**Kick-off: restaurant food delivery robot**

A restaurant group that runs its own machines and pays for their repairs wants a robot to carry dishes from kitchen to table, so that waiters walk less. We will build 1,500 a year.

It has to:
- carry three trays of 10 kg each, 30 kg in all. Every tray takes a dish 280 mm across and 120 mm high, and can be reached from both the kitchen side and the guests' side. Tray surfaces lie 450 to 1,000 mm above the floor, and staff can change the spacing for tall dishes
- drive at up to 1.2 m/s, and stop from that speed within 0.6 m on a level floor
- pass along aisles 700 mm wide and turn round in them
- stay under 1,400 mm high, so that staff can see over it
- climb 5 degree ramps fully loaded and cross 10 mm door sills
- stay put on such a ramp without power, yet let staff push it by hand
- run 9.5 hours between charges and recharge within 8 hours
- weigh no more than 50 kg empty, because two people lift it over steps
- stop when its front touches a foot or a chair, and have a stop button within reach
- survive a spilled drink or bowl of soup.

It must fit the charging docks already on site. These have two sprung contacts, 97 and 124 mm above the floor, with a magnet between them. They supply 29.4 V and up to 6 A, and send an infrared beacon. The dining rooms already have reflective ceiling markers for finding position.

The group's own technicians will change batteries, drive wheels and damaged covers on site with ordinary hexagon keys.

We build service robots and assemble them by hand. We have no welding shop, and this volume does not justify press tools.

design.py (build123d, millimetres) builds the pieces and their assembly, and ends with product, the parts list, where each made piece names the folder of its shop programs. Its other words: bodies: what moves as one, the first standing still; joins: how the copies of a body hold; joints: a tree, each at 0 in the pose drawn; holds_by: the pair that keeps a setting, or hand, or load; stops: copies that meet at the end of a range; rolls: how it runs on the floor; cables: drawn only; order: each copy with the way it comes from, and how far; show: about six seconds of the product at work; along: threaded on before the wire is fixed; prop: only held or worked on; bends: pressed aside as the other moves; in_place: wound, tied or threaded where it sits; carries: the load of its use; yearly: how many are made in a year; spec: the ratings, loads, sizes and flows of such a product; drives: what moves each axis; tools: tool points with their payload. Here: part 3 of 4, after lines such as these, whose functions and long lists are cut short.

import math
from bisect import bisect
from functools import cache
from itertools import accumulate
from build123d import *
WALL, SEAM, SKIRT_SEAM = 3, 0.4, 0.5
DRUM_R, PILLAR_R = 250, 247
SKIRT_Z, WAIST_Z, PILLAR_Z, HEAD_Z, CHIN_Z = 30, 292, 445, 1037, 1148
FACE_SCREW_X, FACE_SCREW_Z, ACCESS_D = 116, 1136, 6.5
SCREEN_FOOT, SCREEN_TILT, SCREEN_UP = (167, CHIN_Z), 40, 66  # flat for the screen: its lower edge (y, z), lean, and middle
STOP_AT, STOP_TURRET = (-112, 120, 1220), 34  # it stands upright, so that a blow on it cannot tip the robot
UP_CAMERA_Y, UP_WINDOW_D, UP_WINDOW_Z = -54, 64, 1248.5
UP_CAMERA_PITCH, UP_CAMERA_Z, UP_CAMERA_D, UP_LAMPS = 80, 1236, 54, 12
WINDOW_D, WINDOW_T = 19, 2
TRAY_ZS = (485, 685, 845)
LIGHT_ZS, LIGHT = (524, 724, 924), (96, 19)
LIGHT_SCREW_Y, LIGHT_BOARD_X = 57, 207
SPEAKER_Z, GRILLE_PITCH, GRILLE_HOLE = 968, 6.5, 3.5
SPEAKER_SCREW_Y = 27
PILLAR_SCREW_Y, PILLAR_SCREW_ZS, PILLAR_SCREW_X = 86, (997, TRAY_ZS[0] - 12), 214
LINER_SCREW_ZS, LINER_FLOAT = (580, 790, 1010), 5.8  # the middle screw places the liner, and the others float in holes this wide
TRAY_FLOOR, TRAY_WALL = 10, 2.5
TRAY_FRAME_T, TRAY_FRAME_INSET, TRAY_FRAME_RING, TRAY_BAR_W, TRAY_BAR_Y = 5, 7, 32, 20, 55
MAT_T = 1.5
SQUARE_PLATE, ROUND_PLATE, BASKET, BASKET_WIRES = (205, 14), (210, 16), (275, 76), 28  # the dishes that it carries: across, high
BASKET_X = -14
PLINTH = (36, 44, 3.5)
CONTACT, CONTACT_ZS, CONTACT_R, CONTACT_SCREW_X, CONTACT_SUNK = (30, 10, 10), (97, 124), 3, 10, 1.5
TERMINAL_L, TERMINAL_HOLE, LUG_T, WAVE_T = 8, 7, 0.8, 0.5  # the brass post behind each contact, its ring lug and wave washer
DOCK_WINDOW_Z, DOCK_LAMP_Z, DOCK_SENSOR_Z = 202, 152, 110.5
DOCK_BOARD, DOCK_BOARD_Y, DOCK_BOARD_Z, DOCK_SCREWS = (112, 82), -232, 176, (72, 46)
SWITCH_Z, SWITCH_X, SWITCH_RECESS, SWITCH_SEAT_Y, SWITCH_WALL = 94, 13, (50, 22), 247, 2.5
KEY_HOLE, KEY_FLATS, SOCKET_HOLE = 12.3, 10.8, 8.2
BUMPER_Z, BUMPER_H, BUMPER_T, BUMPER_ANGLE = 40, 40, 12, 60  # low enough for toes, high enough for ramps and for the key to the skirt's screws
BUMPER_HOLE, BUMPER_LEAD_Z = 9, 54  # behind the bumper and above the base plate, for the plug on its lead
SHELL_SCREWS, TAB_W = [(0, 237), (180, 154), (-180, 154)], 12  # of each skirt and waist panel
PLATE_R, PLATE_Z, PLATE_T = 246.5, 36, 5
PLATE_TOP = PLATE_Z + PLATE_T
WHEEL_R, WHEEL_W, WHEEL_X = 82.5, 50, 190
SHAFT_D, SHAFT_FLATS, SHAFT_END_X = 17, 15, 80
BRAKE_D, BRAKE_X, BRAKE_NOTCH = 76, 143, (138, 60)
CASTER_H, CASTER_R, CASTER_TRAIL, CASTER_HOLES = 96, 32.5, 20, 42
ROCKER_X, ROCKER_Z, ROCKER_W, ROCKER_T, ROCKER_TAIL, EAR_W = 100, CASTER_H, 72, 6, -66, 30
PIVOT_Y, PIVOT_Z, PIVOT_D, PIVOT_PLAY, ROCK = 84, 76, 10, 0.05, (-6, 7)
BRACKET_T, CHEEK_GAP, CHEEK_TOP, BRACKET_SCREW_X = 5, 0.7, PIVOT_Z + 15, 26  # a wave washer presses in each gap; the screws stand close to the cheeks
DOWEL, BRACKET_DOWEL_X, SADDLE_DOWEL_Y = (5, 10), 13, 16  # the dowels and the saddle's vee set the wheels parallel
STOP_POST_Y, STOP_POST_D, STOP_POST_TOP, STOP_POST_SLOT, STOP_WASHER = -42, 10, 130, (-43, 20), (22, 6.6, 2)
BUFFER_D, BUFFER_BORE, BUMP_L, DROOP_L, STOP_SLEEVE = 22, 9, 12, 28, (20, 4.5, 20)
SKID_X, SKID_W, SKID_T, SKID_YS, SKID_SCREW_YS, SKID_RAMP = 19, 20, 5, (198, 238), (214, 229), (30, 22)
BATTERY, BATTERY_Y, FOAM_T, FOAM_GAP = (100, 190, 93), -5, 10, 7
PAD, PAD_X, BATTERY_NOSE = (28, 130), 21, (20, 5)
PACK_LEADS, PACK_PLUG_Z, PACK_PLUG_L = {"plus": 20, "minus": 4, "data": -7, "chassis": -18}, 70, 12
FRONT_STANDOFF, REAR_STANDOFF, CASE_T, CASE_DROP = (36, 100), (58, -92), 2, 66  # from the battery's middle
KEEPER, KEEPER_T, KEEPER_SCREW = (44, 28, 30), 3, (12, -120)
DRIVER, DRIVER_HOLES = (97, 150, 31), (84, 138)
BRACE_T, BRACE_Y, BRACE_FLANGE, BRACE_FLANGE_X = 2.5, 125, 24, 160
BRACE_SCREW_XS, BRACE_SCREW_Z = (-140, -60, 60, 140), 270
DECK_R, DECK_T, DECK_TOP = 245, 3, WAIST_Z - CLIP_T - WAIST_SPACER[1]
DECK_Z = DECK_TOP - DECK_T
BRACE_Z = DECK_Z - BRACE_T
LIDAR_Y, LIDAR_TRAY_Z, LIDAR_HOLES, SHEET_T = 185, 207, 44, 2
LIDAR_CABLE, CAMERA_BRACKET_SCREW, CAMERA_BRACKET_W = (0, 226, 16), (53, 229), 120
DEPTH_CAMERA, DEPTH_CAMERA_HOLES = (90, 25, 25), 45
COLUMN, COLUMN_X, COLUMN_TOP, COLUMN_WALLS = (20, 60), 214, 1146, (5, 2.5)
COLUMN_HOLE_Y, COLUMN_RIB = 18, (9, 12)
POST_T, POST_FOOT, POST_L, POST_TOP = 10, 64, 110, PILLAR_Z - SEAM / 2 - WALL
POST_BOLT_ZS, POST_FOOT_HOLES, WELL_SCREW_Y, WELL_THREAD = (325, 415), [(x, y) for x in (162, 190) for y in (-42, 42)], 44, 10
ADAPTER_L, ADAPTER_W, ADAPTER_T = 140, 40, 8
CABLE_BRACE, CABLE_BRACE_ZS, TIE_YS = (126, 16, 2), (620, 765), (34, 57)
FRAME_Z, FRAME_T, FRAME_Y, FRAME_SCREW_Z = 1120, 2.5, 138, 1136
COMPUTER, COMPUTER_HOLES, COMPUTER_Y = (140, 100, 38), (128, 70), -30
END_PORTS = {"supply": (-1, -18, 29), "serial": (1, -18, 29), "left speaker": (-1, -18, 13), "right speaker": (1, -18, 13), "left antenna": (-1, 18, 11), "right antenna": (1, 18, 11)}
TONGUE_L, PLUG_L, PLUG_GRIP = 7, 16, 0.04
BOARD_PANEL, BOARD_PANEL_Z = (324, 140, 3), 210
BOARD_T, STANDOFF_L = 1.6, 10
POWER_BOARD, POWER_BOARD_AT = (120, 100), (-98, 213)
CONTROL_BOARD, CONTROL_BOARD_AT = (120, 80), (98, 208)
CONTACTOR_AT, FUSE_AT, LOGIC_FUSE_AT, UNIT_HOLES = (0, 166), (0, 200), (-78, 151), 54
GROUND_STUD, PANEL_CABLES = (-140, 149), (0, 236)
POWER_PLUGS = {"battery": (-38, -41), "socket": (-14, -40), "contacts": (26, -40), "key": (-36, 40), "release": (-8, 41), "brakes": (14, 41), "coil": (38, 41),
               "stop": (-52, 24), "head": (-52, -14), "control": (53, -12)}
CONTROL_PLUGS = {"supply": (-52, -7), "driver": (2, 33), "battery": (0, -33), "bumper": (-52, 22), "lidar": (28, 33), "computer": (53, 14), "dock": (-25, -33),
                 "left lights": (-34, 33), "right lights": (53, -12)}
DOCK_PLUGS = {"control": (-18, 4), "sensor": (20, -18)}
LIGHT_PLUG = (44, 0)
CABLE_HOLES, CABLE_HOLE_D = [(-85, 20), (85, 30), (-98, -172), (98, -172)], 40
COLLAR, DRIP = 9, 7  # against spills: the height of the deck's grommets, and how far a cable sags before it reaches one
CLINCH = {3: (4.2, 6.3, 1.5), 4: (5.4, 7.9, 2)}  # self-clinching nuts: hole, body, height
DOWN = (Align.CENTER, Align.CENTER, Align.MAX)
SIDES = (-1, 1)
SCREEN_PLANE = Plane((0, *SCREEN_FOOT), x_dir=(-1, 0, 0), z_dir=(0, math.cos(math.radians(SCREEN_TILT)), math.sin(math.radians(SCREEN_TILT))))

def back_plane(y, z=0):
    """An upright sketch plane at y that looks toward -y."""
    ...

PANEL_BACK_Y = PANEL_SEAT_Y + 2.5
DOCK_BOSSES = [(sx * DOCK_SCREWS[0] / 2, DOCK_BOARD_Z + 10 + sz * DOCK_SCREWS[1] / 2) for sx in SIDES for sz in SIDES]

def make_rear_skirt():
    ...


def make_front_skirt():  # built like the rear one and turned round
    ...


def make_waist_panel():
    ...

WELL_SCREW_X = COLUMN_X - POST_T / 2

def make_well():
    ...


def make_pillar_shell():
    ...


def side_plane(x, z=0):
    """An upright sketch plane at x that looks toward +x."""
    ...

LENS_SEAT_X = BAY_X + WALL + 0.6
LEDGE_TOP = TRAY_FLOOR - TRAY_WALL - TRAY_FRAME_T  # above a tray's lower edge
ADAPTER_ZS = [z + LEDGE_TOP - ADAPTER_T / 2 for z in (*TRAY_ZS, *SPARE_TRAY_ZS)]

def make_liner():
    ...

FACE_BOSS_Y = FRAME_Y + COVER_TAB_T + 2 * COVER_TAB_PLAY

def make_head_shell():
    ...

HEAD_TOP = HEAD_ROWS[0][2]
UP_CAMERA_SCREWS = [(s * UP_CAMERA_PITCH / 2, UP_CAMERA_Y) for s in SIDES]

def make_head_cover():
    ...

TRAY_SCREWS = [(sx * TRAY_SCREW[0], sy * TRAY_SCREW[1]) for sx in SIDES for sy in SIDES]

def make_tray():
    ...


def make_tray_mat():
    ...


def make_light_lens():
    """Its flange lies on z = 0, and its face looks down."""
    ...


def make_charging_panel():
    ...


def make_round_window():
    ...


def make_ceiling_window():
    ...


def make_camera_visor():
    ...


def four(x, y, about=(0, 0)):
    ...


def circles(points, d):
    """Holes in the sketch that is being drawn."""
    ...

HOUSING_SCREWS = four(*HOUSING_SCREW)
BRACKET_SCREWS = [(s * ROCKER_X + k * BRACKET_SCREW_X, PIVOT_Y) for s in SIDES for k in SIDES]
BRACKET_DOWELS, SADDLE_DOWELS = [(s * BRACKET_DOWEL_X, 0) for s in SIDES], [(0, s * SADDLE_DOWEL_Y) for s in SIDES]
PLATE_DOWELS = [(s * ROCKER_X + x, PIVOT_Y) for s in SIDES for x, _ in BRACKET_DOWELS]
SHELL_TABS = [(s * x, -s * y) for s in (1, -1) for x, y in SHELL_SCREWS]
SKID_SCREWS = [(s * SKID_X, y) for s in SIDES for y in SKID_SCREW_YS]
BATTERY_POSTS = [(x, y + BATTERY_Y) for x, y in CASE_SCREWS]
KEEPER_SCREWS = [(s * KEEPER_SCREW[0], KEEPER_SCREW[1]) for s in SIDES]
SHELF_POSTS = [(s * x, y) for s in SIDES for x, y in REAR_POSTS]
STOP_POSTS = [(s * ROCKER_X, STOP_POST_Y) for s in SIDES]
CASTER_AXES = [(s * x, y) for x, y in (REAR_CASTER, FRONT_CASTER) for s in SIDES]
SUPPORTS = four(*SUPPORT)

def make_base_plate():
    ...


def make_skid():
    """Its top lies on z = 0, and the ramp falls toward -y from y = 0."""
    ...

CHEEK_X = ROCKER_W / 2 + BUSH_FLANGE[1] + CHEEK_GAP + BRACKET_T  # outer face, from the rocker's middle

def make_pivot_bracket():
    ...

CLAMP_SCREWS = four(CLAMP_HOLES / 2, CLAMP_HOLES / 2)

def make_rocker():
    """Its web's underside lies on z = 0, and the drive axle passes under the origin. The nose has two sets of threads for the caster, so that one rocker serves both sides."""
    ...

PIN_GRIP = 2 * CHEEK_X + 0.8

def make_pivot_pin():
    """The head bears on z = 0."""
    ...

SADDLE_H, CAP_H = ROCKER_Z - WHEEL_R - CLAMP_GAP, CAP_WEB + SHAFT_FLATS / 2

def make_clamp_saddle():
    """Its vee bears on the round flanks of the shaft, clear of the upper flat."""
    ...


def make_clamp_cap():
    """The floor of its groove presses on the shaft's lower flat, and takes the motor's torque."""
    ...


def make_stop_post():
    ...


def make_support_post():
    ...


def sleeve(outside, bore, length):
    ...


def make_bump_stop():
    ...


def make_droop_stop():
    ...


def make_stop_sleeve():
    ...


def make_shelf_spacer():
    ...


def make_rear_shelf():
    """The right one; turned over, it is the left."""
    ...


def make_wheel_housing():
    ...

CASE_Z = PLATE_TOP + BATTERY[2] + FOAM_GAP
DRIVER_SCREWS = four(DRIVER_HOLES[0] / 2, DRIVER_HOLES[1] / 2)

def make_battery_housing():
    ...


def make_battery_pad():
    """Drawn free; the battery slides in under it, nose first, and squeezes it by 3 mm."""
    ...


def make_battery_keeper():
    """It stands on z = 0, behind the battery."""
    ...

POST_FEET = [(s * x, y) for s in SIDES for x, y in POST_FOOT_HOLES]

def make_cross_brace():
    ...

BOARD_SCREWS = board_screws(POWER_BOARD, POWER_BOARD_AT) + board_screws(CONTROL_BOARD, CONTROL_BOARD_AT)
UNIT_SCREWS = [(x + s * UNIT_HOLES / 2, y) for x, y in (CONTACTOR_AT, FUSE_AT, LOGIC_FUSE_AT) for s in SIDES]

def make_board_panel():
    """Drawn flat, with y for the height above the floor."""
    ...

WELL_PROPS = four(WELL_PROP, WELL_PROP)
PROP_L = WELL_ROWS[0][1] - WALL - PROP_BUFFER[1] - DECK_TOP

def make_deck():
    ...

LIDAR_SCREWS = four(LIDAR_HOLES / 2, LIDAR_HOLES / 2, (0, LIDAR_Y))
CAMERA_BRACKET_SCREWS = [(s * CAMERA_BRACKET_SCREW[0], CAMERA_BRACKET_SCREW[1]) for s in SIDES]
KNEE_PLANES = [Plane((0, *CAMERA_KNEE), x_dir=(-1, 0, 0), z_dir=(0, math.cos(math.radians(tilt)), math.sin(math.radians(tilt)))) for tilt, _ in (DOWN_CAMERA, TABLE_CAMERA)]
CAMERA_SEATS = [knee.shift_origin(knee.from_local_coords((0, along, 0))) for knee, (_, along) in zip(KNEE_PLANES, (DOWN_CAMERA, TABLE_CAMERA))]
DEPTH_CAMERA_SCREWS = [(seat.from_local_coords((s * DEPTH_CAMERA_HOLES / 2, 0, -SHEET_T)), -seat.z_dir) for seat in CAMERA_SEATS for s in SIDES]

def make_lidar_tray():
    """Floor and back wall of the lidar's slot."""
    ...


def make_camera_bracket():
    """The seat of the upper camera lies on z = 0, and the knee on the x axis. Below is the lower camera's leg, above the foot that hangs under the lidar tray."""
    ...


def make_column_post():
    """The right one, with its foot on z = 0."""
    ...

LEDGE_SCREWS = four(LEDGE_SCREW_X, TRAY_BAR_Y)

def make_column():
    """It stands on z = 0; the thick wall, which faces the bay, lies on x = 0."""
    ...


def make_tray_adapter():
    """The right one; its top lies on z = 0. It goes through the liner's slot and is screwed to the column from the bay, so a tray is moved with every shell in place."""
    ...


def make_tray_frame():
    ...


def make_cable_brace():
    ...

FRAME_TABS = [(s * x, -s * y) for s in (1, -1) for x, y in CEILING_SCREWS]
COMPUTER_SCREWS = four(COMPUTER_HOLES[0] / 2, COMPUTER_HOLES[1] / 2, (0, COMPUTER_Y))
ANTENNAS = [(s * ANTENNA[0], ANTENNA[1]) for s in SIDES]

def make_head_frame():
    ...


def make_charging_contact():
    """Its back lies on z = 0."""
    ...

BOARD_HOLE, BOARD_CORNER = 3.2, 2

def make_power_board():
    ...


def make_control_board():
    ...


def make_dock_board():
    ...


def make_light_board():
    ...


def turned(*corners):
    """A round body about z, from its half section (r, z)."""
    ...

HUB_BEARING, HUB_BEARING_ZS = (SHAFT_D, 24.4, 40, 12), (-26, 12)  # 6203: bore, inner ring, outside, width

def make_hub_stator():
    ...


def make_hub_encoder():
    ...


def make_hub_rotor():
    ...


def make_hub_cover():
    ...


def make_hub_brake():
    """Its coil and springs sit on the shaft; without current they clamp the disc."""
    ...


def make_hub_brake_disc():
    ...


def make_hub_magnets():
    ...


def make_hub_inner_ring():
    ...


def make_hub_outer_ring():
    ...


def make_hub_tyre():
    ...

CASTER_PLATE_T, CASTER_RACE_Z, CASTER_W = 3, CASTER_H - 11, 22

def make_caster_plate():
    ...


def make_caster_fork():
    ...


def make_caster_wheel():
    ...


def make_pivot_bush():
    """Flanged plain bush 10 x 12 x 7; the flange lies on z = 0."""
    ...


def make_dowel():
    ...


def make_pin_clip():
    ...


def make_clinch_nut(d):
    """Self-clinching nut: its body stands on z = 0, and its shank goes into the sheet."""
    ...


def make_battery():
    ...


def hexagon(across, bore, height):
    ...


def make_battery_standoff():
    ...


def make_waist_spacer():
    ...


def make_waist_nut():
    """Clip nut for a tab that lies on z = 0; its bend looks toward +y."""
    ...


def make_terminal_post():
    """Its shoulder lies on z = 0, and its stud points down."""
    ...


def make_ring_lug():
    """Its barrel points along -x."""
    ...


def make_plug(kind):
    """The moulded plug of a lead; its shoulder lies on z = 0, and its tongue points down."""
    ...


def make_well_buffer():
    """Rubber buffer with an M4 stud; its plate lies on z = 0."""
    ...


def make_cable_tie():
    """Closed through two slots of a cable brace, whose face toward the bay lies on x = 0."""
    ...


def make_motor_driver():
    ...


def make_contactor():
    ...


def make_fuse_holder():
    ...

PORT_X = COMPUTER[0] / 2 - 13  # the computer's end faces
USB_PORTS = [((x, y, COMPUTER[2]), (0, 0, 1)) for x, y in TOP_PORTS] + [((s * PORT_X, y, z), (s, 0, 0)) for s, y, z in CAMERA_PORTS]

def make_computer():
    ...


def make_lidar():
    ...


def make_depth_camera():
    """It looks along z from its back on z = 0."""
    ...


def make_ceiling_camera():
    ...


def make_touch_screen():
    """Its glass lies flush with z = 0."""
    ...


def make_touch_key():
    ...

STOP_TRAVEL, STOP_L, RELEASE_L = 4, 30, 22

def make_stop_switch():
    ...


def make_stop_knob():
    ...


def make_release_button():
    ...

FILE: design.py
def make_key_switch():
    with BuildPart() as switch:
        add(turned((0, -26), (5.5, -26), (5.5, -14), (6, -14), (6, 0), (8, 0), (8, 1.5), (6.5, 3), (0, 3)))
        with GridLocations(KEY_FLATS - 0.3 + 4, 0, 2, 1):  # flats against turning
            Box(4, 12, 26, align=DOWN, mode=Mode.SUBTRACT)
        with Locations((0, 0, 3)):
            Box(1.6, 7, 8, align=DOWN, mode=Mode.SUBTRACT)
    return switch.part


def make_charge_socket():
    return turned((0, -13), (3.25, -13), (3.25, -8), (4, -8), (4, 0), (5, 0), (5, 2), (2.85, 2), (2.85, -7), (0, -7))


def make_dock_sensor():
    return turned((0, -14), (3, -14), (3, 0), (2.4, 0.5), (0, 0.5))


def make_speaker():
    """Its rim lies on z = 0."""
    back = LIGHT_BOARD_X - LENS_SEAT_X
    with BuildPart() as speaker:
        add(turned((0, 3), (8, 4), (18, 0), (21, 0), (21, 2), (13, back), (11, back), (11, back + 5), (0, back + 5)))
        with BuildSketch(Plane.XY.offset(back)):
            SlotOverall(2 * SPEAKER_SCREW_Y + 9, 9)
            circles([(s * SPEAKER_SCREW_Y, 0) for s in SIDES], BOARD_HOLE)
        extrude(amount=1.5)
    return speaker.part


def make_antenna():
    return turned((0, -6), (3, -6), (3, 0), (5, 0), (5, 14), (4, 16), (3.5, 70), (0, 72))


def make_bumper():
    with BuildPart() as bumper:
        with BuildSketch(Plane.XZ.rotated((0, 0, 90 - BUMPER_ANGLE))) as section:
            with Locations((DRUM_R, BUMPER_Z)):
                Rectangle(BUMPER_T, BUMPER_H, align=(Align.MIN, Align.CENTER))
            fillet(section.vertices().group_by(Axis.X)[-1], 8)
        revolve(axis=Axis.Z, revolution_arc=2 * BUMPER_ANGLE)
    return bumper.part


def grommet(hole, panel, collar=0):
    """For a sheet from z = 0 up."""
    r, wall, lip, thick = hole / 2, 3, min(hole / 8, 3), 2.5
    top = [(r, panel + collar), (r - wall, panel + collar)] if collar else [(r - wall, panel + thick)]
    return turned((r - wall, -thick), (r + lip, -thick), (r + lip, 0), (r, 0), (r, panel), (r + lip, panel), (r + lip, panel + thick), *top)


# The dishes on the trays
def make_square_plate():
    side, high = SQUARE_PLATE
    with BuildPart() as plate:
        for mode, floor, wall in ((Mode.ADD, 0, 0), (Mode.SUBTRACT, 4, 6)):
            for z, across in ((floor, 0.7 * side), (high, side - wall)):
                with BuildSketch(Plane.XY.offset(z)):
                    RectangleRounded(across, across, 6)
            loft(mode=mode)
    return plate.part


def make_round_plate():
    r, high = ROUND_PLATE[0] / 2, ROUND_PLATE[1]
    return turned((0, 0), (0.6 * r, 0), (0.75 * r, high - 7), (r, high - 3), (r, high), (0.73 * r, high - 3), (0.59 * r, 4), (0, 4))


def make_fruit_basket():
    r, high = BASKET[0] / 2, BASKET[1]
    with BuildPart() as basket:
        add([turned((0, 0), (r - 70, 0), (r - 70, 1.2), (0, 1.2)), turned((r - 14, high - 3), (r - 2, high - 3), (r - 2, high - 6), (r, high - 6), (r, high), (r - 14, high))])
        with BuildPart(mode=Mode.PRIVATE) as wire:
            with BuildLine(Plane.XZ) as path:
                TangentArc((r - 76, 2.1), (r - 7, high - 1.5), tangent=(1, 0))
            with BuildSketch(Plane(path.line @ 0, z_dir=path.line % 0)):
                Circle(2)
            sweep()
        with PolarLocations(0, BASKET_WIRES):
            add(wire.part)
    return basket.part


HEADS = {"ISO4762": {3: (5.5, 3), 4: (7, 4), 5: (8.5, 5), 6: (10, 6)}, "ISO7380": {3: (5.7, 1.65), 4: (7.6, 2.2), 5: (9.5, 2.75), 6: (10.5, 3.3)}, "ISO10642": {3: (6.7, 1.86)}, "TAPPING": {2.9: (5.5, 2.4), 4.2: (8, 3.5)}}


def make_screw(name):
    """A standard screw by its name; the head bears on z = 0, a countersunk one lies flush with it."""
    kind, size = name.split()
    d, length = map(float, size.lstrip("M").split("x"))
    across, high = HEADS[kind][d]
    tip = [(0, -length), (0.3, -length), (d / 2, 0.8 * d - length)] if kind == "TAPPING" else [(0, -length), (0.38 * d, -length), (d / 2, 0.12 * d - length)]
    head = {"ISO4762": [(d / 2, 0), (across / 2, 0), (across / 2, 0.9 * high), (0.45 * across, high), (0, high)], "ISO10642": [(d / 2, -high), (across / 2, 0), (0, 0)]}
    dome = [(d / 2, 0), (across / 2, 0), (across / 2, 0.15 * high), (0.45 * across, 0.45 * high), (0.22 * across, high), (0, high)]
    with BuildPart() as screw:
        add(turned(*tip, *head.get(kind, dome)))
        with BuildSketch(Plane.XY.offset(0 if kind == "ISO10642" else high)):
            RegularPolygon(0.3 * d, 6, major_radius=False)
        extrude(amount=-0.55 * high, mode=Mode.SUBTRACT)
    return screw.part


# ---- Places ----
X, Y, Z = Vector(1, 0, 0), Vector(0, 1, 0), Vector(0, 0, 1)
HANDS = {"left": -1, "right": 1}
TURNS = [Rot(0, 0, 180), Rot(0, 0, 0)]  # a right piece to the left, and as it is
HALVES = TURNS[::-1]  # a rear piece as it is, and to the front


def facing(at, way, x_dir=None):
    """A piece's origin at that point, with its z along way."""
    return Plane(at, x_dir=x_dir, z_dir=way).location


def level(points, z, way):
    return [(Vector(x, y, z), way) for x, y in points]


def inner_face(x, spots):
    """Screws at (y, z) on both pillars, with their heads toward the bay."""
    return [(Vector(s * x, s * y, z), -s * X) for s in SIDES for y, z in spots]


def on_panel(points, y, way=-Y):
    """Places at (x, z) on the board panel, at that y."""
    return [(Vector(x, y, z), way) for x, z in points]


def caster_screws(x, y):
    return level(four(CASTER_HOLES / 2, CASTER_HOLES / 2, (x, y)), CASTER_H - CASTER_PLATE_T, -Z)


CASTERS = dict(zip((f"{end} {hand}" for end in ("rear", "front") for hand in HANDS), CASTER_AXES))
PANEL_Y, BOARD_Y = -BRACE_Y - BOARD_PANEL[2], -BRACE_Y - STANDOFF_L
BRACE_SCREWS = [(x, BRACE_SCREW_Z) for x in BRACE_SCREW_XS]
DRIVER_FEET = [(x, y + BATTERY_Y) for x, y in DRIVER_SCREWS]
CONTACT_Y = CONTACT_SUNK - DRUM_R
LUG_Y = CONTACT_Y + TERMINAL_L

# Every screwed joint: its screw, and for each one the middle of the head's seat and the way the head looks
FIXINGS = {
    "skids": ("ISO7380 M4x10", level(SKID_SCREWS, PLATE_Z - SKID_T, -Z)),
    "pivot brackets": ("ISO7380 M5x10", level(BRACKET_SCREWS, PLATE_TOP + BRACKET_T, Z)),
    "stop posts": ("ISO4762 M6x16", level(STOP_POSTS, PLATE_Z, -Z)),
    "stop washers": ("ISO4762 M6x16", level(STOP_POSTS, STOP_POST_TOP + STOP_WASHER[2], Z)),
    **{f"{hand} clamp": ("ISO4762 M6x30", level([(x + s * ROCKER_X, y) for x, y in CLAMP_SCREWS], ROCKER_Z + ROCKER_T, Z)) for hand, s in HANDS.items()},
    **{f"{name} caster": ("ISO7380 M5x8", caster_screws(*at)) for name, at in CASTERS.items()},
    "shelves": ("ISO4762 M6x65", level(SHELF_POSTS, CASTER_H + PLATE_T, Z)),
    "wheel housings": ("ISO7380 M4x8", level(HOUSING_SCREWS, PLATE_TOP + WALL, Z)),
    "battery standoffs": ("ISO7380 M4x10", level(BATTERY_POSTS, PLATE_Z, -Z)),
    "battery housing": ("ISO7380 M4x8", level(BATTERY_POSTS, CASE_Z + CASE_T, Z)),
    "battery keeper": ("ISO7380 M4x8", level(KEEPER_SCREWS, PLATE_TOP + KEEPER_T, Z)),
    "driver": ("ISO7380 M4x8", level(DRIVER_FEET, CASE_Z + CASE_T + 3, Z)),
    "support feet": ("ISO4762 M6x16", level(SUPPORTS, PLATE_Z, -Z)),

    "column posts": ("ISO4762 M6x16", level(POST_FEET, BRACE_Z, -Z)),
    "well props": ("ISO7380 M4x8", level(WELL_PROPS, DECK_Z, -Z)),
    "support heads": ("ISO4762 M6x16", level(SUPPORTS, DECK_TOP, Z)),
    "boards": ("ISO7380 M3x6", on_panel(BOARD_SCREWS, BOARD_Y - BOARD_T)),
    "contactor and fuses": ("ISO7380 M4x8", on_panel(UNIT_SCREWS, PANEL_Y - 3)),
    "ground stud": ("ISO7380 M4x8", on_panel([GROUND_STUD], PANEL_Y)),
    "board panel": ("ISO7380 M4x8", on_panel(BRACE_SCREWS, PANEL_Y)),
    "lidar": ("ISO7380 M3x6", level(LIDAR_SCREWS, LIDAR_TRAY_Z, -Z)),
    "depth cameras": ("ISO7380 M3x6", DEPTH_CAMERA_SCREWS),
    "camera bracket": ("ISO7380 M4x6", level(CAMERA_BRACKET_SCREWS, LIDAR_TRAY_Z - SHEET_T, -Z)),
    "lidar tray": ("ISO7380 M4x8", on_panel(BRACE_SCREWS, BRACE_Y + SHEET_T, Y)),
    "columns": ("ISO4762 M6x20", inner_face(COLUMN_X - POST_T, [(s * COLUMN_HOLE_Y, z) for s in SIDES for z in POST_BOLT_ZS])),
    "contacts": ("ISO7380 M3x10", [(Vector(s * CONTACT_SCREW_X, PANEL_BACK_Y, z), Y) for s in SIDES for z in CONTACT_ZS]),
    "lugs": ("ISO7380 M3x6", [(Vector(0, LUG_Y + LUG_T + WAVE_T, z), Y) for z in CONTACT_ZS]),
    "dock board": ("TAPPING 2.9x9.5", [(Vector(x, DOCK_BOARD_Y + BOARD_T, z), Y) for x, z in DOCK_BOSSES]),
    "skirt": ("ISO7380 M4x8", level(SHELL_TABS, PLATE_Z - WALL, -Z)),
    "waist": ("ISO7380 M4x14", level(SHELL_TABS, DECK_Z, -Z)),
    "well": ("ISO7380 M4x10", level(four(WELL_SCREW_X, WELL_SCREW_Y), POST_TOP + WALL, Z)),
    "tray adapters": ("ISO4762 M4x50", inner_face(COLUMN_X - ADAPTER_W, [(s * COLUMN_HOLE_Y, z) for s in SIDES for z in ADAPTER_ZS[: len(TRAY_ZS)]])),
    "cable braces": ("ISO7380 M5x10", inner_face(COLUMN_X - CABLE_BRACE[2], [(s * COLUMN_HOLE_Y, z) for s in SIDES for z in CABLE_BRACE_ZS])),
    "head frame": ("ISO7380 M5x10", inner_face(COLUMN_X - FRAME_T, [(s * COLUMN_HOLE_Y, FRAME_SCREW_Z) for s in SIDES])),
    "computer": ("ISO7380 M4x8", level(COMPUTER_SCREWS, FRAME_Z + FRAME_T + 3, Z)),
    **{f"{hand} liner parts": ("TAPPING 2.9x9.5", [(Vector(s * (LIGHT_BOARD_X + BOARD_T), k * LIGHT_SCREW_Y, z), s * X) for k in SIDES for z in LIGHT_ZS]
                               + [(Vector(s * (LIGHT_BOARD_X + 1.5), k * SPEAKER_SCREW_Y, SPEAKER_Z), s * X) for k in SIDES]) for hand, s in HANDS.items()},
    "liners": ("TAPPING 4.2x32", [(Vector(s * (COLUMN_X + COLUMN[0]), 0, z), s * X) for s in SIDES for z in LINER_SCREW_ZS]),
    "pillar shells": ("TAPPING 2.9x13", inner_face(PILLAR_SCREW_X - 2.5, [(s * PILLAR_SCREW_Y, z) for s in SIDES for z in PILLAR_SCREW_ZS])),
    "ceiling": ("ISO7380 M3x8", level(FRAME_TABS, FRAME_Z - WALL, -Z)),
    "ceiling camera": ("TAPPING 2.9x9.5", level(UP_CAMERA_SCREWS, UP_CAMERA_Z - BOARD_T, -Z)),
    "face": ("ISO7380 M3x12", [(Vector(x, y, FACE_SCREW_Z), Y * math.copysign(1, y)) for x, y in four(FACE_SCREW_X, FACE_BOSS_Y + 2.5)]),
    **{f"tray frame {k}": ("ISO10642 M3x12", level(LEDGE_SCREWS, z + LEDGE_TOP + TRAY_FRAME_T, Z)) for k, z in enumerate(TRAY_ZS, 1)},
    **{f"tray {k}": ("ISO10642 M3x6", level(TRAY_SCREWS, z + TRAY_FLOOR, Z)) for k, z in enumerate(TRAY_ZS, 1)},
}
# Self-clinching nuts by size and sheet: where each one stands, and which way; those in the stainless brace are of the hardened kind
CLINCH_NUTS = {
    4: {"Battery housing-1": level(DRIVER_FEET, CASE_Z, -Z), "Board panel-1": on_panel([*UNIT_SCREWS, GROUND_STUD], -BRACE_Y, Y),
        "Cross brace-1": [p for s in SIDES for p in on_panel(BRACE_SCREWS, s * (BRACE_Y - BRACE_T), -s * Y)],
        "Lidar tray-1": level(CAMERA_BRACKET_SCREWS, LIDAR_TRAY_Z + SHEET_T, Z), "Head frame-1": level(COMPUTER_SCREWS, FRAME_Z, -Z)},
    3: {"Head frame-1": level(FRAME_TABS, FRAME_Z + FRAME_T, Z) + [(Vector(x, y, FACE_SCREW_Z), -Y * math.copysign(1, y)) for x, y in four(FACE_SCREW_X, FRAME_Y - FRAME_T)]},
}
NUTS = {f"Clinch nut M{d}-{k}": nut for d, sheets in CLINCH_NUTS.items() for k, nut in enumerate(((sheet, way) for sheet, spots in sheets.items() for _, way in spots), 1)}
SCREW_NAMES = {"ISO4762": "Cap screw", "ISO7380": "Button screw", "ISO10642": "Countersunk screw", "TAPPING": "Tapping screw"}


def screw_piece(standard):
    return f"{SCREW_NAMES[standard.split()[0]]} {standard.split()[1]}"


def screws_of(standard):
    """All copies of one screw, in their places."""
    screw = make_screw(standard)
    return [facing(at, way) * screw for kind, spots in FIXINGS.values() if kind == standard for at, way in spots]


def screw_copies(joint):
    """(name, way of the head) for the screws of one joint."""
    standard, spots = FIXINGS[joint]
    before = sum(len(s) for kind, s in list(FIXINGS.values())[: list(FIXINGS).index(joint)] if kind == standard)
    return [(f"{screw_piece(standard)}-{before + k + 1}", way) for k, (_, way) in enumerate(spots)]


def clinch_nuts(d):
    nut = make_clinch_nut(d)
    return [facing(at, way) * nut for spots in CLINCH_NUTS[d].values() for at, way in spots]


STOP_PLACE, RELEASE_PLACE = Pos(STOP_AT), SCREEN_PLANE.location * Pos(STOP_AT[0], SCREEN_UP)
COMPUTER_AT = Vector(0, COMPUTER_Y, FRAME_Z + FRAME_T)
DISHES, DISH_ZS = ["Fruit basket", "Round plate", "Square plate"], [z + TRAY_FLOOR + MAT_T for z in TRAY_ZS]

if __name__ == "__main__":
    hubs = [facing((s * WHEEL_X, 0, WHEEL_R), s * X, Z) for s in SIDES]
    pins = [facing((s * (ROCKER_X - CHEEK_X), PIVOT_Y, PIVOT_Z), s * X, -Z) for s in SIDES]
    casters = [Pos(x, y) * Rot(0, 0, 180) for x, y in CASTERS.values()]
    lamps = [turn * Pos(0, 0, z) for turn in TURNS for z in LIGHT_ZS]
    copies = lambda places, piece: [place * piece for place in places]
    standing = lambda points, z: [Pos(x, y, z) for x, y in points]
    upright = lambda points, y: [back_plane(y).location * Pos(x, z) for x, z in points]
    assembly = Compound(children=[
        Pos(0, 0, PLATE_Z) * make_base_plate(),  # Base plate-1
        *copies([Pos(s * SKID_X, SKID_YS[0], PLATE_Z) for s in SIDES], make_skid()),  # Skid
        *copies([Pos(s * ROCKER_X, PIVOT_Y, PLATE_TOP) for s in SIDES], make_pivot_bracket()),  # Pivot bracket
        *copies(standing(PLATE_DOWELS, PLATE_Z) + standing([(s * ROCKER_X, y) for s in SIDES for _, y in SADDLE_DOWELS], ROCKER_Z - DOWEL[1] / 2), make_dowel()),  # Dowel
        *copies([Pos(s * ROCKER_X, 0, ROCKER_Z) for s in SIDES], make_rocker()),  # Rocker
        *copies([facing((s * ROCKER_X + k * ROCKER_W / 2, PIVOT_Y, PIVOT_Z), k * X) for s in SIDES for k in SIDES], make_pivot_bush()),  # Pivot bush
        *copies([facing((s * ROCKER_X + k * (CHEEK_X - BRACKET_T), PIVOT_Y, PIVOT_Z), -k * X) for s in SIDES for k in SIDES], sleeve(20, 10.5, WAVE_T)),  # Pivot washer
        *copies(pins, make_pivot_pin()),  # Pivot pin
        *copies([pin * Pos(0, 0, PIN_GRIP) for pin in pins], make_pin_clip()),  # Pin clip
        *copies([Pos(s * ROCKER_X, 0, ROCKER_Z) * Rot(180, 0, 0) for s in SIDES], make_clamp_saddle()),  # Clamp saddle
        *copies([Pos(s * ROCKER_X, 0, WHEEL_R - CAP_H) for s in SIDES], make_clamp_cap()),  # Clamp cap
        *copies(hubs, make_hub_stator()),  # Hub stator
        *copies([hub * Pos(0, 0, 3) for hub in hubs], make_hub_encoder()),  # Hub encoder
        *copies([hub * Pos(0, 0, z) for hub in hubs for z in HUB_BEARING_ZS], make_hub_inner_ring()),  # Hub bearing inner ring
        *copies([hub * Pos(0, 0, z) for hub in hubs for z in HUB_BEARING_ZS], make_hub_outer_ring()),  # Hub bearing outer ring
        *copies(hubs, make_hub_magnets()),  # Hub magnets
        *copies(hubs, make_hub_rotor()),  # Hub rotor
        *copies(hubs, make_hub_cover()),  # Hub cover
        *copies(hubs, make_hub_brake()),  # Hub brake
        *copies(hubs, make_hub_brake_disc()),  # Hub brake disc
        *copies(hubs, make_hub_tyre()),  # Hub tyre
        *copies(standing(STOP_POSTS, PLATE_TOP), make_stop_post()),  # Stop post
        *copies(standing(STOP_POSTS, PLATE_TOP), make_stop_sleeve()),  # Stop sleeve
        *copies(standing(STOP_POSTS, PLATE_TOP + STOP_SLEEVE[2]), make_droop_stop()),  # Droop stop
        *copies(standing(STOP_POSTS, STOP_POST_TOP - BUMP_L), make_bump_stop()),  # Bump stop
        *copies(standing(STOP_POSTS, STOP_POST_TOP), sleeve(*STOP_WASHER)),  # Stop washer
        *copies(casters, make_caster_plate()),  # Caster plate
        *copies(casters, make_caster_fork()),  # Caster fork
        *copies([caster * facing((0, -CASTER_TRAIL, CASTER_R), X) for caster in casters], make_caster_wheel()),  # Caster wheel
        *copies(standing(SHELF_POSTS, PLATE_TOP), make_shelf_spacer()),  # Shelf spacer
        *copies([Pos(0, 0, CASTER_H + PLATE_T) * Rot(0, 180, 0), Pos(0, 0, CASTER_H)], make_rear_shelf()),  # Rear shelf
        *copies([turn * Pos(WHEEL_X, 0, PLATE_TOP) for turn in TURNS], make_wheel_housing()),  # Wheel housing
        *copies(standing(BATTERY_POSTS, PLATE_TOP), make_battery_standoff()),  # Battery standoff
        Pos(0, BATTERY_Y, PLATE_TOP) * make_battery(),  # Battery-1
        *copies([Pos(s * PAD_X, BATTERY_Y, CASE_Z - FOAM_T) for s in SIDES], make_battery_pad()),  # Battery pad
        Pos(0, 0, PLATE_TOP) * make_battery_keeper(),  # Battery keeper-1
        Pos(0, BATTERY_Y, CASE_Z) * make_battery_housing(),  # Battery housing-1
        Pos(0, BATTERY_Y, CASE_Z + CASE_T) * make_motor_driver(),  # Motor driver-1
        *copies(standing(SUPPORTS, PLATE_TOP), make_support_post()),  # Support post
        Pos(0, 0, BRACE_Z) * make_cross_brace(),  # Cross brace-1
        Pos(0, 0, DECK_Z) * make_deck(),  # Deck-1
        *copies(standing(CABLE_HOLES, DECK_Z), grommet(CABLE_HOLE_D, DECK_T, COLLAR)),  # Deck grommet
        *copies(upright([PANEL_CABLES], -BRACE_Y), grommet(CABLE_HOLE_D, BOARD_PANEL[2])),  # Grommet
        *copies(standing(WELL_PROPS, DECK_TOP), hexagon(7, 4, PROP_L)),  # Well prop
        *copies(standing(WELL_PROPS, DECK_TOP + PROP_L), make_well_buffer()),  # Well buffer
        back_plane(-BRACE_Y).location * make_board_panel(),  # Board panel-1
        *copies(upright(BOARD_SCREWS, -BRACE_Y), sleeve(CLINCH[3][0], 3, STANDOFF_L)),  # Board standoff
        back_plane(BOARD_Y).location * Pos(*POWER_BOARD_AT) * make_power_board(),  # Power board-1
        back_plane(BOARD_Y).location * Pos(*CONTROL_BOARD_AT) * make_control_board(),  # Control board-1
        back_plane(PANEL_Y).location * Pos(*CONTACTOR_AT) * make_contactor(),  # Contactor-1
        back_plane(PANEL_Y).location * Pos(*FUSE_AT) * make_fuse_holder(),  # Main fuse-1
        back_plane(PANEL_Y).location * Pos(*LOGIC_FUSE_AT) * make_fuse_holder(),  # Logic fuse-1
        Pos(0, 0, LIDAR_TRAY_Z) * make_lidar_tray(),  # Lidar tray-1
        facing((LIDAR_CABLE[0], BRACE_Y, LIDAR_CABLE[1]), Y) * grommet(LIDAR_CABLE[2], SHEET_T),  # Lidar grommet-1
        Pos(0, LIDAR_Y, LIDAR_TRAY_Z + SHEET_T) * make_lidar(),  # Lidar-1
        KNEE_PLANES[0].location * make_camera_bracket(),  # Camera bracket-1
        *copies([seat.location for seat in CAMERA_SEATS], make_depth_camera()),  # Depth camera
        *copies([turn * Pos(0, 0, DECK_TOP) for turn in TURNS], make_column_post()),  # Column post
        *copies([turn * Pos(COLUMN_X, 0, DECK_TOP) for turn in TURNS], make_column()),  # Column
        *copies([turn * Pos(0, 0, z + LEDGE_TOP) for turn in TURNS for z in TRAY_ZS], make_tray_adapter()),  # Tray adapter
        *copies([turn * side_plane(COLUMN_X - CABLE_BRACE[2], z).location for turn in TURNS for z in CABLE_BRACE_ZS], make_cable_brace()),  # Cable brace
        *copies([turn * Pos(COLUMN_X - CABLE_BRACE[2], s * sum(TIE_YS) / 2, z) for turn in TURNS for z in CABLE_BRACE_ZS for s in SIDES], make_cable_tie()),  # Cable tie
        Pos(0, 0, FRAME_Z) * make_head_frame(),  # Head frame-1
        Pos(COMPUTER_AT) * make_computer(),  # Computer-1
        *copies([facing(COMPUTER_AT + at, way, X if way[2] else Y) for at, way in USB_PORTS], make_plug("USB")),  # USB plug
        *copies(standing(ANTENNAS, FRAME_Z + FRAME_T), make_antenna()),  # Antenna
        *copies(standing(ANTENNAS, FRAME_Z - 3), hexagon(10, 6, 3)),  # Antenna nut
        HALVES[0] * make_rear_skirt(),  # Rear skirt-1
        HALVES[0] * make_charging_panel(),  # Charging panel-1
        *copies([back_plane(CONTACT_Y, z).location for z in CONTACT_ZS], make_charging_contact()),  # Charging contact
        *copies([facing((0, CONTACT_Y, z), Y, X) for z in CONTACT_ZS], make_terminal_post()),  # Terminal post
        *copies([facing((0, LUG_Y, z), Y, X) for z in CONTACT_ZS], make_ring_lug()),  # Ring lug
        *copies([facing((0, LUG_Y + LUG_T, z), Y, X) for z in CONTACT_ZS], sleeve(7, 3.2, WAVE_T)),  # Lug washer
        back_plane(WINDOW_T - DRUM_R, DOCK_WINDOW_Z).location * make_round_window(),  # Round window-1
        back_plane(-DRUM_R - PLINTH[2], DOCK_SENSOR_Z).location * make_dock_sensor(),  # Dock sensor-1
        back_plane(DOCK_BOARD_Y + BOARD_T, DOCK_BOARD_Z).location * make_dock_board(),  # Dock board-1
        HALVES[1] * make_front_skirt(),  # Front skirt-1
        HALVES[1] * make_camera_visor(),  # Camera visor-1
        Location() * make_bumper(),  # Bumper-1
        facing((-SWITCH_X, SWITCH_SEAT_Y, SWITCH_Z), Y, X) * make_key_switch(),  # Key switch-1
        facing((-SWITCH_X, SWITCH_SEAT_Y - SWITCH_WALL, SWITCH_Z), -Y, X) * hexagon(15, 12, 3),  # Key nut-1
        facing((SWITCH_X, SWITCH_SEAT_Y, SWITCH_Z), Y, X) * make_charge_socket(),  # Charge socket-1
        facing((SWITCH_X, SWITCH_SEAT_Y - SWITCH_WALL, SWITCH_Z), -Y, X) * hexagon(11, 8, 2.5),  # Socket nut-1
        *copies(HALVES, make_waist_panel()),  # Waist panel
        *copies(standing(SHELL_TABS, DECK_TOP), make_waist_spacer()),  # Waist spacer
        *copies([half * Pos(x, -y, WAIST_Z) for half in HALVES for x, y in SHELL_SCREWS], make_waist_nut()),  # Waist nut
        Location() * make_well(),  # Well-1
        *copies(TURNS, make_liner()),  # Liner
        *copies([lamp * side_plane(LENS_SEAT_X).location for lamp in lamps], make_light_lens()),  # Light lens
        *copies([lamp * facing((LIGHT_BOARD_X + BOARD_T, 0, 0), -X, -Y) for lamp in lamps], make_light_board()),  # Light board
        *copies([turn * side_plane(LENS_SEAT_X, SPEAKER_Z).location for turn in TURNS], make_speaker()),  # Speaker
        *copies(TURNS, make_pillar_shell()),  # Pillar shell
        *copies(HALVES, make_head_shell()),  # Head shell
        Location() * make_head_cover(),  # Head cover-1
        Pos(0, 0, HEAD_TOP - 1) * make_touch_key(),  # Touch key-1
        Pos(0, UP_CAMERA_Y, UP_WINDOW_Z) * make_ceiling_window(),  # Ceiling window-1
        Pos(0, UP_CAMERA_Y, UP_CAMERA_Z) * make_ceiling_camera(),  # Ceiling camera-1
        SCREEN_PLANE.location * Pos(0, SCREEN_UP) * make_touch_screen(),  # Touch screen-1
        STOP_PLACE * make_stop_switch(),  # Stop switch-1
        STOP_PLACE * make_stop_knob(),  # Stop knob-1
        STOP_PLACE * facing((0, 0, -WALL), -Z, X) * hexagon(19, 16, 3),  # Stop nut-1
        STOP_PLACE * facing((0, 0, -STOP_L), -Z, X) * make_plug("Stop"),  # Stop plug-1
        RELEASE_PLACE * make_release_button(),  # Release button-1
        RELEASE_PLACE * facing((0, 0, -WALL), -Z, X) * hexagon(15, 12, 3),  # Release nut-1
        RELEASE_PLACE * facing((0, 0, -RELEASE_L), -Z, X) * make_plug("Release"),  # Release plug-1
        *copies([Pos(0, 0, z + LEDGE_TOP) for z in TRAY_ZS], make_tray_frame()),  # Tray frame
        *copies([Pos(0, 0, z) for z in TRAY_ZS], make_tray()),  # Tray
        *copies([Pos(0, 0, z + TRAY_FLOOR) for z in TRAY_ZS], make_tray_mat()),  # Tray mat
        Pos(BASKET_X, 0, DISH_ZS[0]) * make_fruit_basket(),  # Fruit basket-1
        Pos(0, 0, DISH_ZS[1]) * make_round_plate(),  # Round plate-1
        Pos(0, 0, DISH_ZS[2]) * make_square_plate(),  # Square plate-1
        *clinch_nuts(4),  # Clinch nut M4
        *clinch_nuts(3),  # Clinch nut M3
        *screws_of("ISO4762 M6x16"),  # Cap screw M6x16
        *screws_of("ISO4762 M6x20"),  # Cap screw M6x20
        *screws_of("ISO4762 M6x30"),  # Cap screw M6x30
        *screws_of("ISO4762 M6x65"),  # Cap screw M6x65
        *screws_of("ISO4762 M4x50"),  # Cap screw M4x50
        *screws_of("ISO7380 M5x8"),  # Button screw M5x8
        *screws_of("ISO7380 M5x10"),  # Button screw M5x10
        *screws_of("ISO7380 M4x6"),  # Button screw M4x6
        *screws_of("ISO7380 M4x8"),  # Button screw M4x8
        *screws_of("ISO7380 M4x10"),  # Button screw M4x10
        *screws_of("ISO7380 M4x14"),  # Button screw M4x14
        *screws_of("ISO7380 M3x6"),  # Button screw M3x6
        *screws_of("ISO7380 M3x8"),  # Button screw M3x8
        *screws_of("ISO7380 M3x10"),  # Button screw M3x10
        *screws_of("ISO7380 M3x12"),  # Button screw M3x12
        *screws_of("ISO10642 M3x6"),  # Countersunk screw M3x6
        *screws_of("ISO10642 M3x12"),  # Countersunk screw M3x12
        *screws_of("TAPPING 2.9x9.5"),  # Tapping screw 2.9x9.5
        *screws_of("TAPPING 2.9x13"),  # Tapping screw 2.9x13
        *screws_of("TAPPING 4.2x32"),  # Tapping screw 4.2x32
    ])


# ---- The product ----
def made(name, material, finish):
    return {name: {"folder": name.lower().replace(" ", "_"), "material": material, "finish": finish}}


def bought(name, what, finish, grams, material=None, threads=()):
    return {name: {"bought": what, "finish": finish, "grams": grams, **({"material": material} if material else {}), **({"threads": list(threads)} if threads else {})}}


def thread(male, d, pitch, z0, z1, x=0, y=0):
    return {"male": male, "d": d, "pitch": pitch, "from": [x, y, z0], "to": [x, y, z1]}


def named(piece, *numbers):
    return [f"{piece}-{k}" for k in numbers]


def put(names, way=None, travel=None):
    return {"put": [names] if isinstance(names, str) else names, **({"from": list(way), "travel": travel} if way else {})}


def driven(*joints, deep=2):
    """The steps that drive the screws of these joints, whose seats lie so deep."""
    steps = []
    for joint in joints:
        copies, length = screw_copies(joint), float(FIXINGS[joint][0].split("x")[1])
        for way in dict.fromkeys(tuple(w) for _, w in copies):
            steps.append(put([name for name, w in copies if tuple(w) == way], way, length + deep))
    return steps


def group(name, steps, way, travel):
    return [{"group": name, "steps": steps}, put("@" + name, way, travel)]


def clinched(sheet):
    """The steps that lay down a sheet and press in its nuts."""
    ways = dict.fromkeys(tuple(way) for holder, way in NUTS.values() if holder == sheet)
    return [put(sheet), *(put([nut for nut, (holder, w) in NUTS.items() if holder == sheet and tuple(w) == way], way, 25) for way in ways)]


def hub_fixed(k):
    return [f"Hub stator-{k}", f"Hub encoder-{k}", f"Hub brake-{k}", *named("Hub bearing inner ring", 2 * k - 1, 2 * k)]


def hub_turning(k):
    return [f"Hub rotor-{k}", f"Hub cover-{k}", f"Hub brake disc-{k}", f"Hub magnets-{k}", f"Hub tyre-{k}", *named("Hub bearing outer ring", 2 * k - 1, 2 * k)]


def caster(k):
    return [f"Caster plate-{k}", f"Caster fork-{k}", f"Caster wheel-{k}"]


def saddle_dowels(k):
    return named("Dowel", 2 * k + 3, 2 * k + 4)


def rocker_steps(k, hand, s):
    aside = [put(f"Rocker-{k}"), put(f"Pivot bush-{2 * k - 1}", -X, 20), put(f"Pivot bush-{2 * k}", X, 20), put(saddle_dowels(k), -Z, 20), put(f"Clamp saddle-{k}", -Z, 20),
             put(hub_fixed(k) + hub_turning(k), -Z, 30), put(f"Clamp cap-{k}", -Z, 20), *driven(f"{hand} clamp"),
             put(caster(k + 2), -Z, 20), *driven(f"front {hand} caster", deep=CASTER_H)]
    return [*group(f"{hand} rocker", aside, Z, 170), put(named("Pivot washer", 2 * k - 1, 2 * k), Z, 55), put(f"Pivot pin-{k}", -s * X, 95), put(f"Pin clip-{k}", Z, 20)]


def shelf_steps(k, hand):
    return group(f"{hand} shelf", [put(f"Rear shelf-{k}"), put(caster(k), -Z, 20), *driven(f"rear {hand} caster", deep=CASTER_H)], Z, 110)


def waist_steps(k, s):
    return group(f"waist {k}", [put(f"Waist panel-{k}"), put(named("Waist nut", *range(3 * k - 2, 3 * k + 1)), -s * Y, 15)], s * Y, 260)


def liner_steps(k, hand, s):
    three = range(3 * k - 2, 3 * k + 1)
    aside = [put(f"Liner-{k}"), put(named("Light lens", *three), s * X, 25), put(named("Light board", *three) + [f"Speaker-{k}"], s * X, 25), *driven(f"{hand} liner parts")]
    return [{"group": f"{hand} liner", "steps": aside}, {"put": [f"@{hand} liner"], "path": [[-s * 70, 0, 0], [0, -400, 0]]}]


def tray_steps(k):
    lifted = lambda names: {"put": names, "path": [[0, 0, 14], [0, -470, 0]]}
    return [lifted([f"Tray frame-{k}"]), *driven(f"tray frame {k}", deep=10), lifted([f"Tray-{k}"]), *driven(f"tray {k}", deep=10), lifted([f"Tray mat-{k}"]), lifted([f"{DISHES[k - 1]}-1"])]


def lead(d, colour, *corners, start="frame"):
    """A cable along straight runs between these corners, with bends of 3.4 diameters."""
    points = [Vector(p) for p in corners]
    ways = [(b - a).normalized() for a, b in zip(points, points[1:])]
    through = [(start, points[0], ways[0])]
    for corner, a, b in zip(points[1:], ways, ways[1:]):
        cut = 3.4 * d * math.tan(math.radians(a.get_angle(b)) / 2)
        through += [("frame", corner - a * cut, a), ("frame", corner + b * cut, b)]
    through.append(("frame", points[-1], ways[-1]))
    return {"d": d, "finish": f"{colour} rubber", "through": [[body, [round(v, 2) for v in at], [round(v, 4) for v in way]] for body, at, way in through]}


def pair(d, *corners):
    """A red and a black wire side by side along these corners."""
    points, aside = [Vector(p) for p in corners], Vector(1, 1, 1) * 0.4 * d
    across = lambda way: aside - way.normalized() * aside.dot(way.normalized())
    shifts = [across(points[1] - points[0]), *[aside] * (len(points) - 2), across(points[-1] - points[-2])]
    return [lead(d, colour, *(p + shift * s for p, shift in zip(points, shifts))) for s, colour in zip(SIDES, ("red", "black"))]


def plug(at, socket, y):
    """The last two corners of a cable that comes from y into a socket of a board on the panel."""
    return [(at[0] + socket[0], level, at[1] + socket[1]) for level in (y, BOARD_Y - BOARD_T)]


power = lambda name, y: plug(POWER_BOARD_AT, POWER_PLUGS[name], y)
control = lambda name, y: plug(CONTROL_BOARD_AT, CONTROL_PLUGS[name], y)
dock = lambda name, y: [(DOCK_PLUGS[name][0], at, DOCK_BOARD_Z + DOCK_PLUGS[name][1]) for at in (DOCK_BOARD_Y + BOARD_T, y)]
battery = lambda name, y: [(PACK_LEADS[name], at, PACK_Z) for at in (PACK_Y, y)]
on_screen = lambda x, up, deep: SCREEN_PLANE.from_local_coords((x, up, -deep))
PACK_Y, PACK_Z = BATTERY_Y - BATTERY[1] / 2 - PACK_PLUG_L, PLATE_TOP + PACK_PLUG_Z  # the battery's plugs
FUSE_TOP, TERMINAL_TOP, TERMINAL_Z = PANEL_Y - 30, PANEL_Y - 29, CONTACTOR_AT[1] - 22  # the screws of fuse and contactor
DRIVER_TOP = CASE_Z + CASE_T + DRIVER[2] + 8
CAMERA_ENDS = [seat.from_local_coords((-DEPTH_CAMERA[0] / 2, 0, DEPTH_CAMERA[2] / 2)) for seat in CAMERA_SEATS]
STOP_PLUG_Z = STOP_AT[2] - STOP_L - PLUG_L


def usb(k, run):
    """The last two corners of a lead that runs so far straight into one of the computer's USB plugs."""
    at, way = USB_PORTS[k]
    return [COMPUTER_AT + at + Vector(way) * (PLUG_L + out) for out in (run, 0)]

def port(name, run):
    """The same for its other plugs."""
    s, y, z = END_PORTS[name]
    return [COMPUTER_AT + Vector(s * (PORT_X + 8 + out), y, z) for out in (run, 0)]


def up_pillar(s, x, y, z, top, lane):
    """Corners from a grommet's height z, sagging so that drips fall on the deck, round the column post and up beside the column."""
    wide = math.copysign(POST_L / 2 + 8 + lane, y)
    return [(s * 165, wide, z - DRIP), (s * x, wide, z - DRIP), (s * x, wide, 400), (s * x, y, 470), (s * x, y, top)]


def light_leads():
    leads = []
    for hand, s in HANDS.items():
        for k, z in enumerate(LIGHT_ZS):
            lane, run, step = -150 - 3 * k, 308 + 3.5 * k, 4 * (k - 1)
            start = [(x - step * (s < 0), y, level + step * (s > 0)) for x, y, level in control(f"{hand} lights", lane)[::-1]]
            beside = [(138, lane, level) for level in (220, 270 - step) if s > 0]
            hole = [(95 + 4 * s, step - 168, level) for level in (270 - step * (s > 0), run)]
            leads += pair(1.4, *start, *beside, *hole, *up_pillar(s, 220 + 3.5 * k, -s * LIGHT_PLUG[0], run, z, 3 * k - 5), (s * (LIGHT_BOARD_X + BOARD_T), -s * LIGHT_PLUG[0], z))
    return leads


# Rails
#   25.2 V drive, 36 A peak: battery > main fuse 40 A > contactor > motor driver, on 6 mm2 wires; the minus goes straight to the driver.
#   25.2 V logic, 4 A: main fuse > 6 mm2 > logic fuse 10 A > 1.5 mm2 > power board (5 A fuse, key switch), which feeds the contactor's coil (0.5 A fuse) and both brakes (2 A fuse), all behind the key.
#   12 V, 2.5 A: power board > 3 A fuse > computer, which feeds screen, cameras, touch key and speakers; it also holds the brakes open (0.4 A) and feeds the stop logic.
#   5 V, 1.5 A: power board > control board > lidar, dock board, tray lights. If the 12 V or the 5 V rail is lost, the contactor opens and the brakes close.
#   29.4 V charge: contacts (6 A) > an ideal diode > a switch that the control board opens, or socket (4 A) > diodes; then a 10 A fuse, and the logic leads to the battery's one port. Both inlets stay dead.
#   The chassis is tied to the minus by a 6 mm2 wire at one stud on the board panel.
# Drivers and inputs
#   Each hub motor with its Hall sensors and encoder: one channel of the motor driver, by the cable through its shaft.
#   Each brake, 24 V 10 W: lifted by the full supply for 0.3 s, then held open at 2.3 W from the 12 V rail. Its springs close it whenever the contactor is open.
#   Brakes and contactor are switched on their plus side, so a lead that chafes on the frame blows their fuse and lets them drop. The control board reads both voltages back.
#   Release button: while it is held, with the key on, it lifts the brakes to push the robot by hand. Its lead and the stop timer's carry only a signal, each through 1 kohm.
#   Stop button: one contact orders the driver's quick stop; the other starts the power board's timer, which cuts contactor and brakes after 1.0 s. The computer stays on.
#     They close again only when the button is out, the driver has reported a dead supply, and the stop is confirmed on the screen.
#   Bumper: if it is pressed, or if its end resistor is missing, comparators on the control board cut contactor and brakes at once, and take away the driver's forward enable.
#     The microcontroller may then open a window of 3 s in which it has the drives back, in reverse only, and backs off at 0.1 m/s until the edge is free.
#   Control board: CAN and forward enable to the driver, CAN to the battery's gauge (current, charge, temperature), serial line to the computer, lidar, dock board with the dock sensor, the contacts' voltage, and a switch for each tray's two lights.
# The leads to the two skirts and to the head cover lie in loops, so that these draw back far enough to unplug them. At the boards and terminals, plugs and lugs are left off the cables' ends
CABLES = [
    *(lead(6, "black", (s * SHAFT_END_X, 0, WHEEL_R), (s * 58.5, 0, WHEEL_R), (s * 62, 8, 210), (s * 37, -42, 210), (s * 37, -42, DRIVER_TOP), start=f"{hand} rocker") for hand, s in HANDS.items()),
    *(lead(3, "grey", (s * (BRAKE_X + 6), 0, WHEEL_R + BRAKE_D / 2), (s * (BRAKE_X + 6), 0, 165), (s * 100, -50, 258), (x, -70, z + 3 + 3 * s), (x, -110, z), (x, y, z),
           *[(a - 2.5 * s, b, c) for a, b, c in power("brakes", y)], start=f"{hand} rocker") for (hand, s), (x, y, z) in zip(HANDS.items(), ((-13, -158, 238), (-3, -164, 249)))),
    lead(5, "red", *battery("plus", -180), (14, -180, FUSE_AT[1]), (14, FUSE_TOP, FUSE_AT[1])),
    lead(5, "red", (-12, FUSE_TOP, FUSE_AT[1]), (-12, -181, FUSE_AT[1]), (-10, -181, TERMINAL_Z), (-10, TERMINAL_TOP, TERMINAL_Z)),
    lead(5, "red", (10, TERMINAL_TOP, TERMINAL_Z), (10, -195, TERMINAL_Z), (7, -195, 229), (7, -70, 229), (37, 2, 222), (37, 2, DRIVER_TOP)),
    lead(5, "black", *battery("minus", -204), (0, -204, 226), (0, -40, 226), (37, 26, 218), (37, 26, DRIVER_TOP)),
    lead(5, "red", (-15, TERMINAL_TOP + 5, TERMINAL_Z), (LOGIC_FUSE_AT[0] + 21, TERMINAL_TOP + 5, TERMINAL_Z)),
    lead(2.5, "red", (LOGIC_FUSE_AT[0] - 12, FUSE_TOP, LOGIC_FUSE_AT[1]), (LOGIC_FUSE_AT[0] - 12, -170, LOGIC_FUSE_AT[1]), *[(x + 2, y, z) for x, y, z in power("battery", -170)]),
    lead(5, "black", *battery("chassis", -135), (-45, -175, 132), (GROUND_STUD[0], -175, 132), (GROUND_STUD[0], -155, GROUND_STUD[1] - 2), (GROUND_STUD[0], PANEL_Y - 2, GROUND_STUD[1] - 2)),
    lead(2.5, "black", *[(GROUND_STUD[0], y, GROUND_STUD[1] + 2.5) for y in (PANEL_Y - 1.5, -156)], *[(x - 2, y, z) for x, y, z in power("battery", -156)]),
    lead(3, "grey", *battery("data", -135), (-4, -142, 130), (98, -165, 130), *control("battery", -165)),
    *(lead(2.5, colour, (-13, LUG_Y + 1.8, z), (-34, LUG_Y + 1.8, z), (-44 + 3 * s, y, 128), (-44 + 3 * s, y, 228 - 3 * s), (-72 + 2 * s, -198, 228 - 3 * s), *[(a + 2 * s, b, c) for a, b, c in power("contacts", -198)])
      for s, colour, z, y in zip(SIDES, ("black", "red"), CONTACT_ZS, (-208, -214))),
    *pair(2, (-SWITCH_X, SWITCH_SEAT_Y - 26, SWITCH_Z), (-SWITCH_X, 211, SWITCH_Z), (-65, 211, SWITCH_Z), (-110, 206, 130), (-110, 140, 138), (-25, 125, 160), (-7, 60, 243), (-7, -186, 243), *power("key", -186)),
    lead(4, "black", (SWITCH_X, SWITCH_SEAT_Y - 13, SWITCH_Z), (SWITCH_X, 212, SWITCH_Z), (62, 210, SWITCH_Z), (104, 206, 130), (104, 140, 126), (10, 118, 150), (-9, 60, 232), (-9, -187, 232), *power("socket", -187)),
    *pair(1.6, (-20, -150, CONTACTOR_AT[1]), (-31, -150, CONTACTOR_AT[1]), (-31, -150, POWER_BOARD_AT[1] + POWER_PLUGS["coil"][1]), *power("coil", -150)),
    lead(4.5, "grey", *power("control", -168)[::-1], (0, -168, 215), *control("supply", -168)),
    lead(4, "black", *power("head", -172)[::-1], (-104, -177, 250), (-104, -177, 326), *up_pillar(-1, 222, -48, 326, COMPUTER_AT.Z + END_PORTS["supply"][2], 10), port("supply", 0)[1]),
    *pair(1.6, *power("stop", -156)[::-1], (-150, -156, 270), (-106, -165, 270), (-106, -165, 308), *up_pillar(-1, 220, -39, 308, 1172, 4), (-120, -39, 1172), (-100, 40, 1142),
          (STOP_AT[0] + 3, STOP_AT[1], 1142), (STOP_AT[0] + 3, STOP_AT[1], STOP_PLUG_Z)),
    *pair(1.6, (-37, 28, DRIVER_TOP), (-37, 28, 215), (-85, 24, 250), (-85, 24, 324), *up_pillar(-1, 220, 52, 324, 1172, 8), (-165, 52, 1172), (-130, 15, 1150),
          (STOP_AT[0] - 3, STOP_AT[1], 1150), (STOP_AT[0] - 3, STOP_AT[1], STOP_PLUG_Z)),
    *pair(1.6, *power("release", -156)[::-1], (-96, -165, 272), (-96, -165, 314), *up_pillar(-1, 227, -39, 314, 1180, 0), (-105, -39, 1180), (-85, 40, 1132), (70, 50, 1132),
          *(on_screen(STOP_AT[0], SCREEN_UP, RELEASE_L + PLUG_L + run) for run in (22, 0))),
    lead(3.5, "grey", (-37, 10, DRIVER_TOP), (-37, 10, 237.5), (0, -35, 237.5), (0, -166, 236), *control("driver", -166)),
    *pair(1.4, (0, DRUM_R, BUMPER_LEAD_Z), (0, 222, BUMPER_LEAD_Z), (25, 220, 85), (80, 218, 85), (118, 206, 130), (118, 140, 137), (30, 118, 165), (11, 60, 241), (11, -156, 241), *control("bumper", -156)),
    lead(3, "black", (LIDAR_CABLE[0], LIDAR_Y - 28, LIDAR_CABLE[1]), (LIDAR_CABLE[0], 100, LIDAR_CABLE[1]), (3, 60, 246), (3, -182, 246), *control("lidar", -182)),
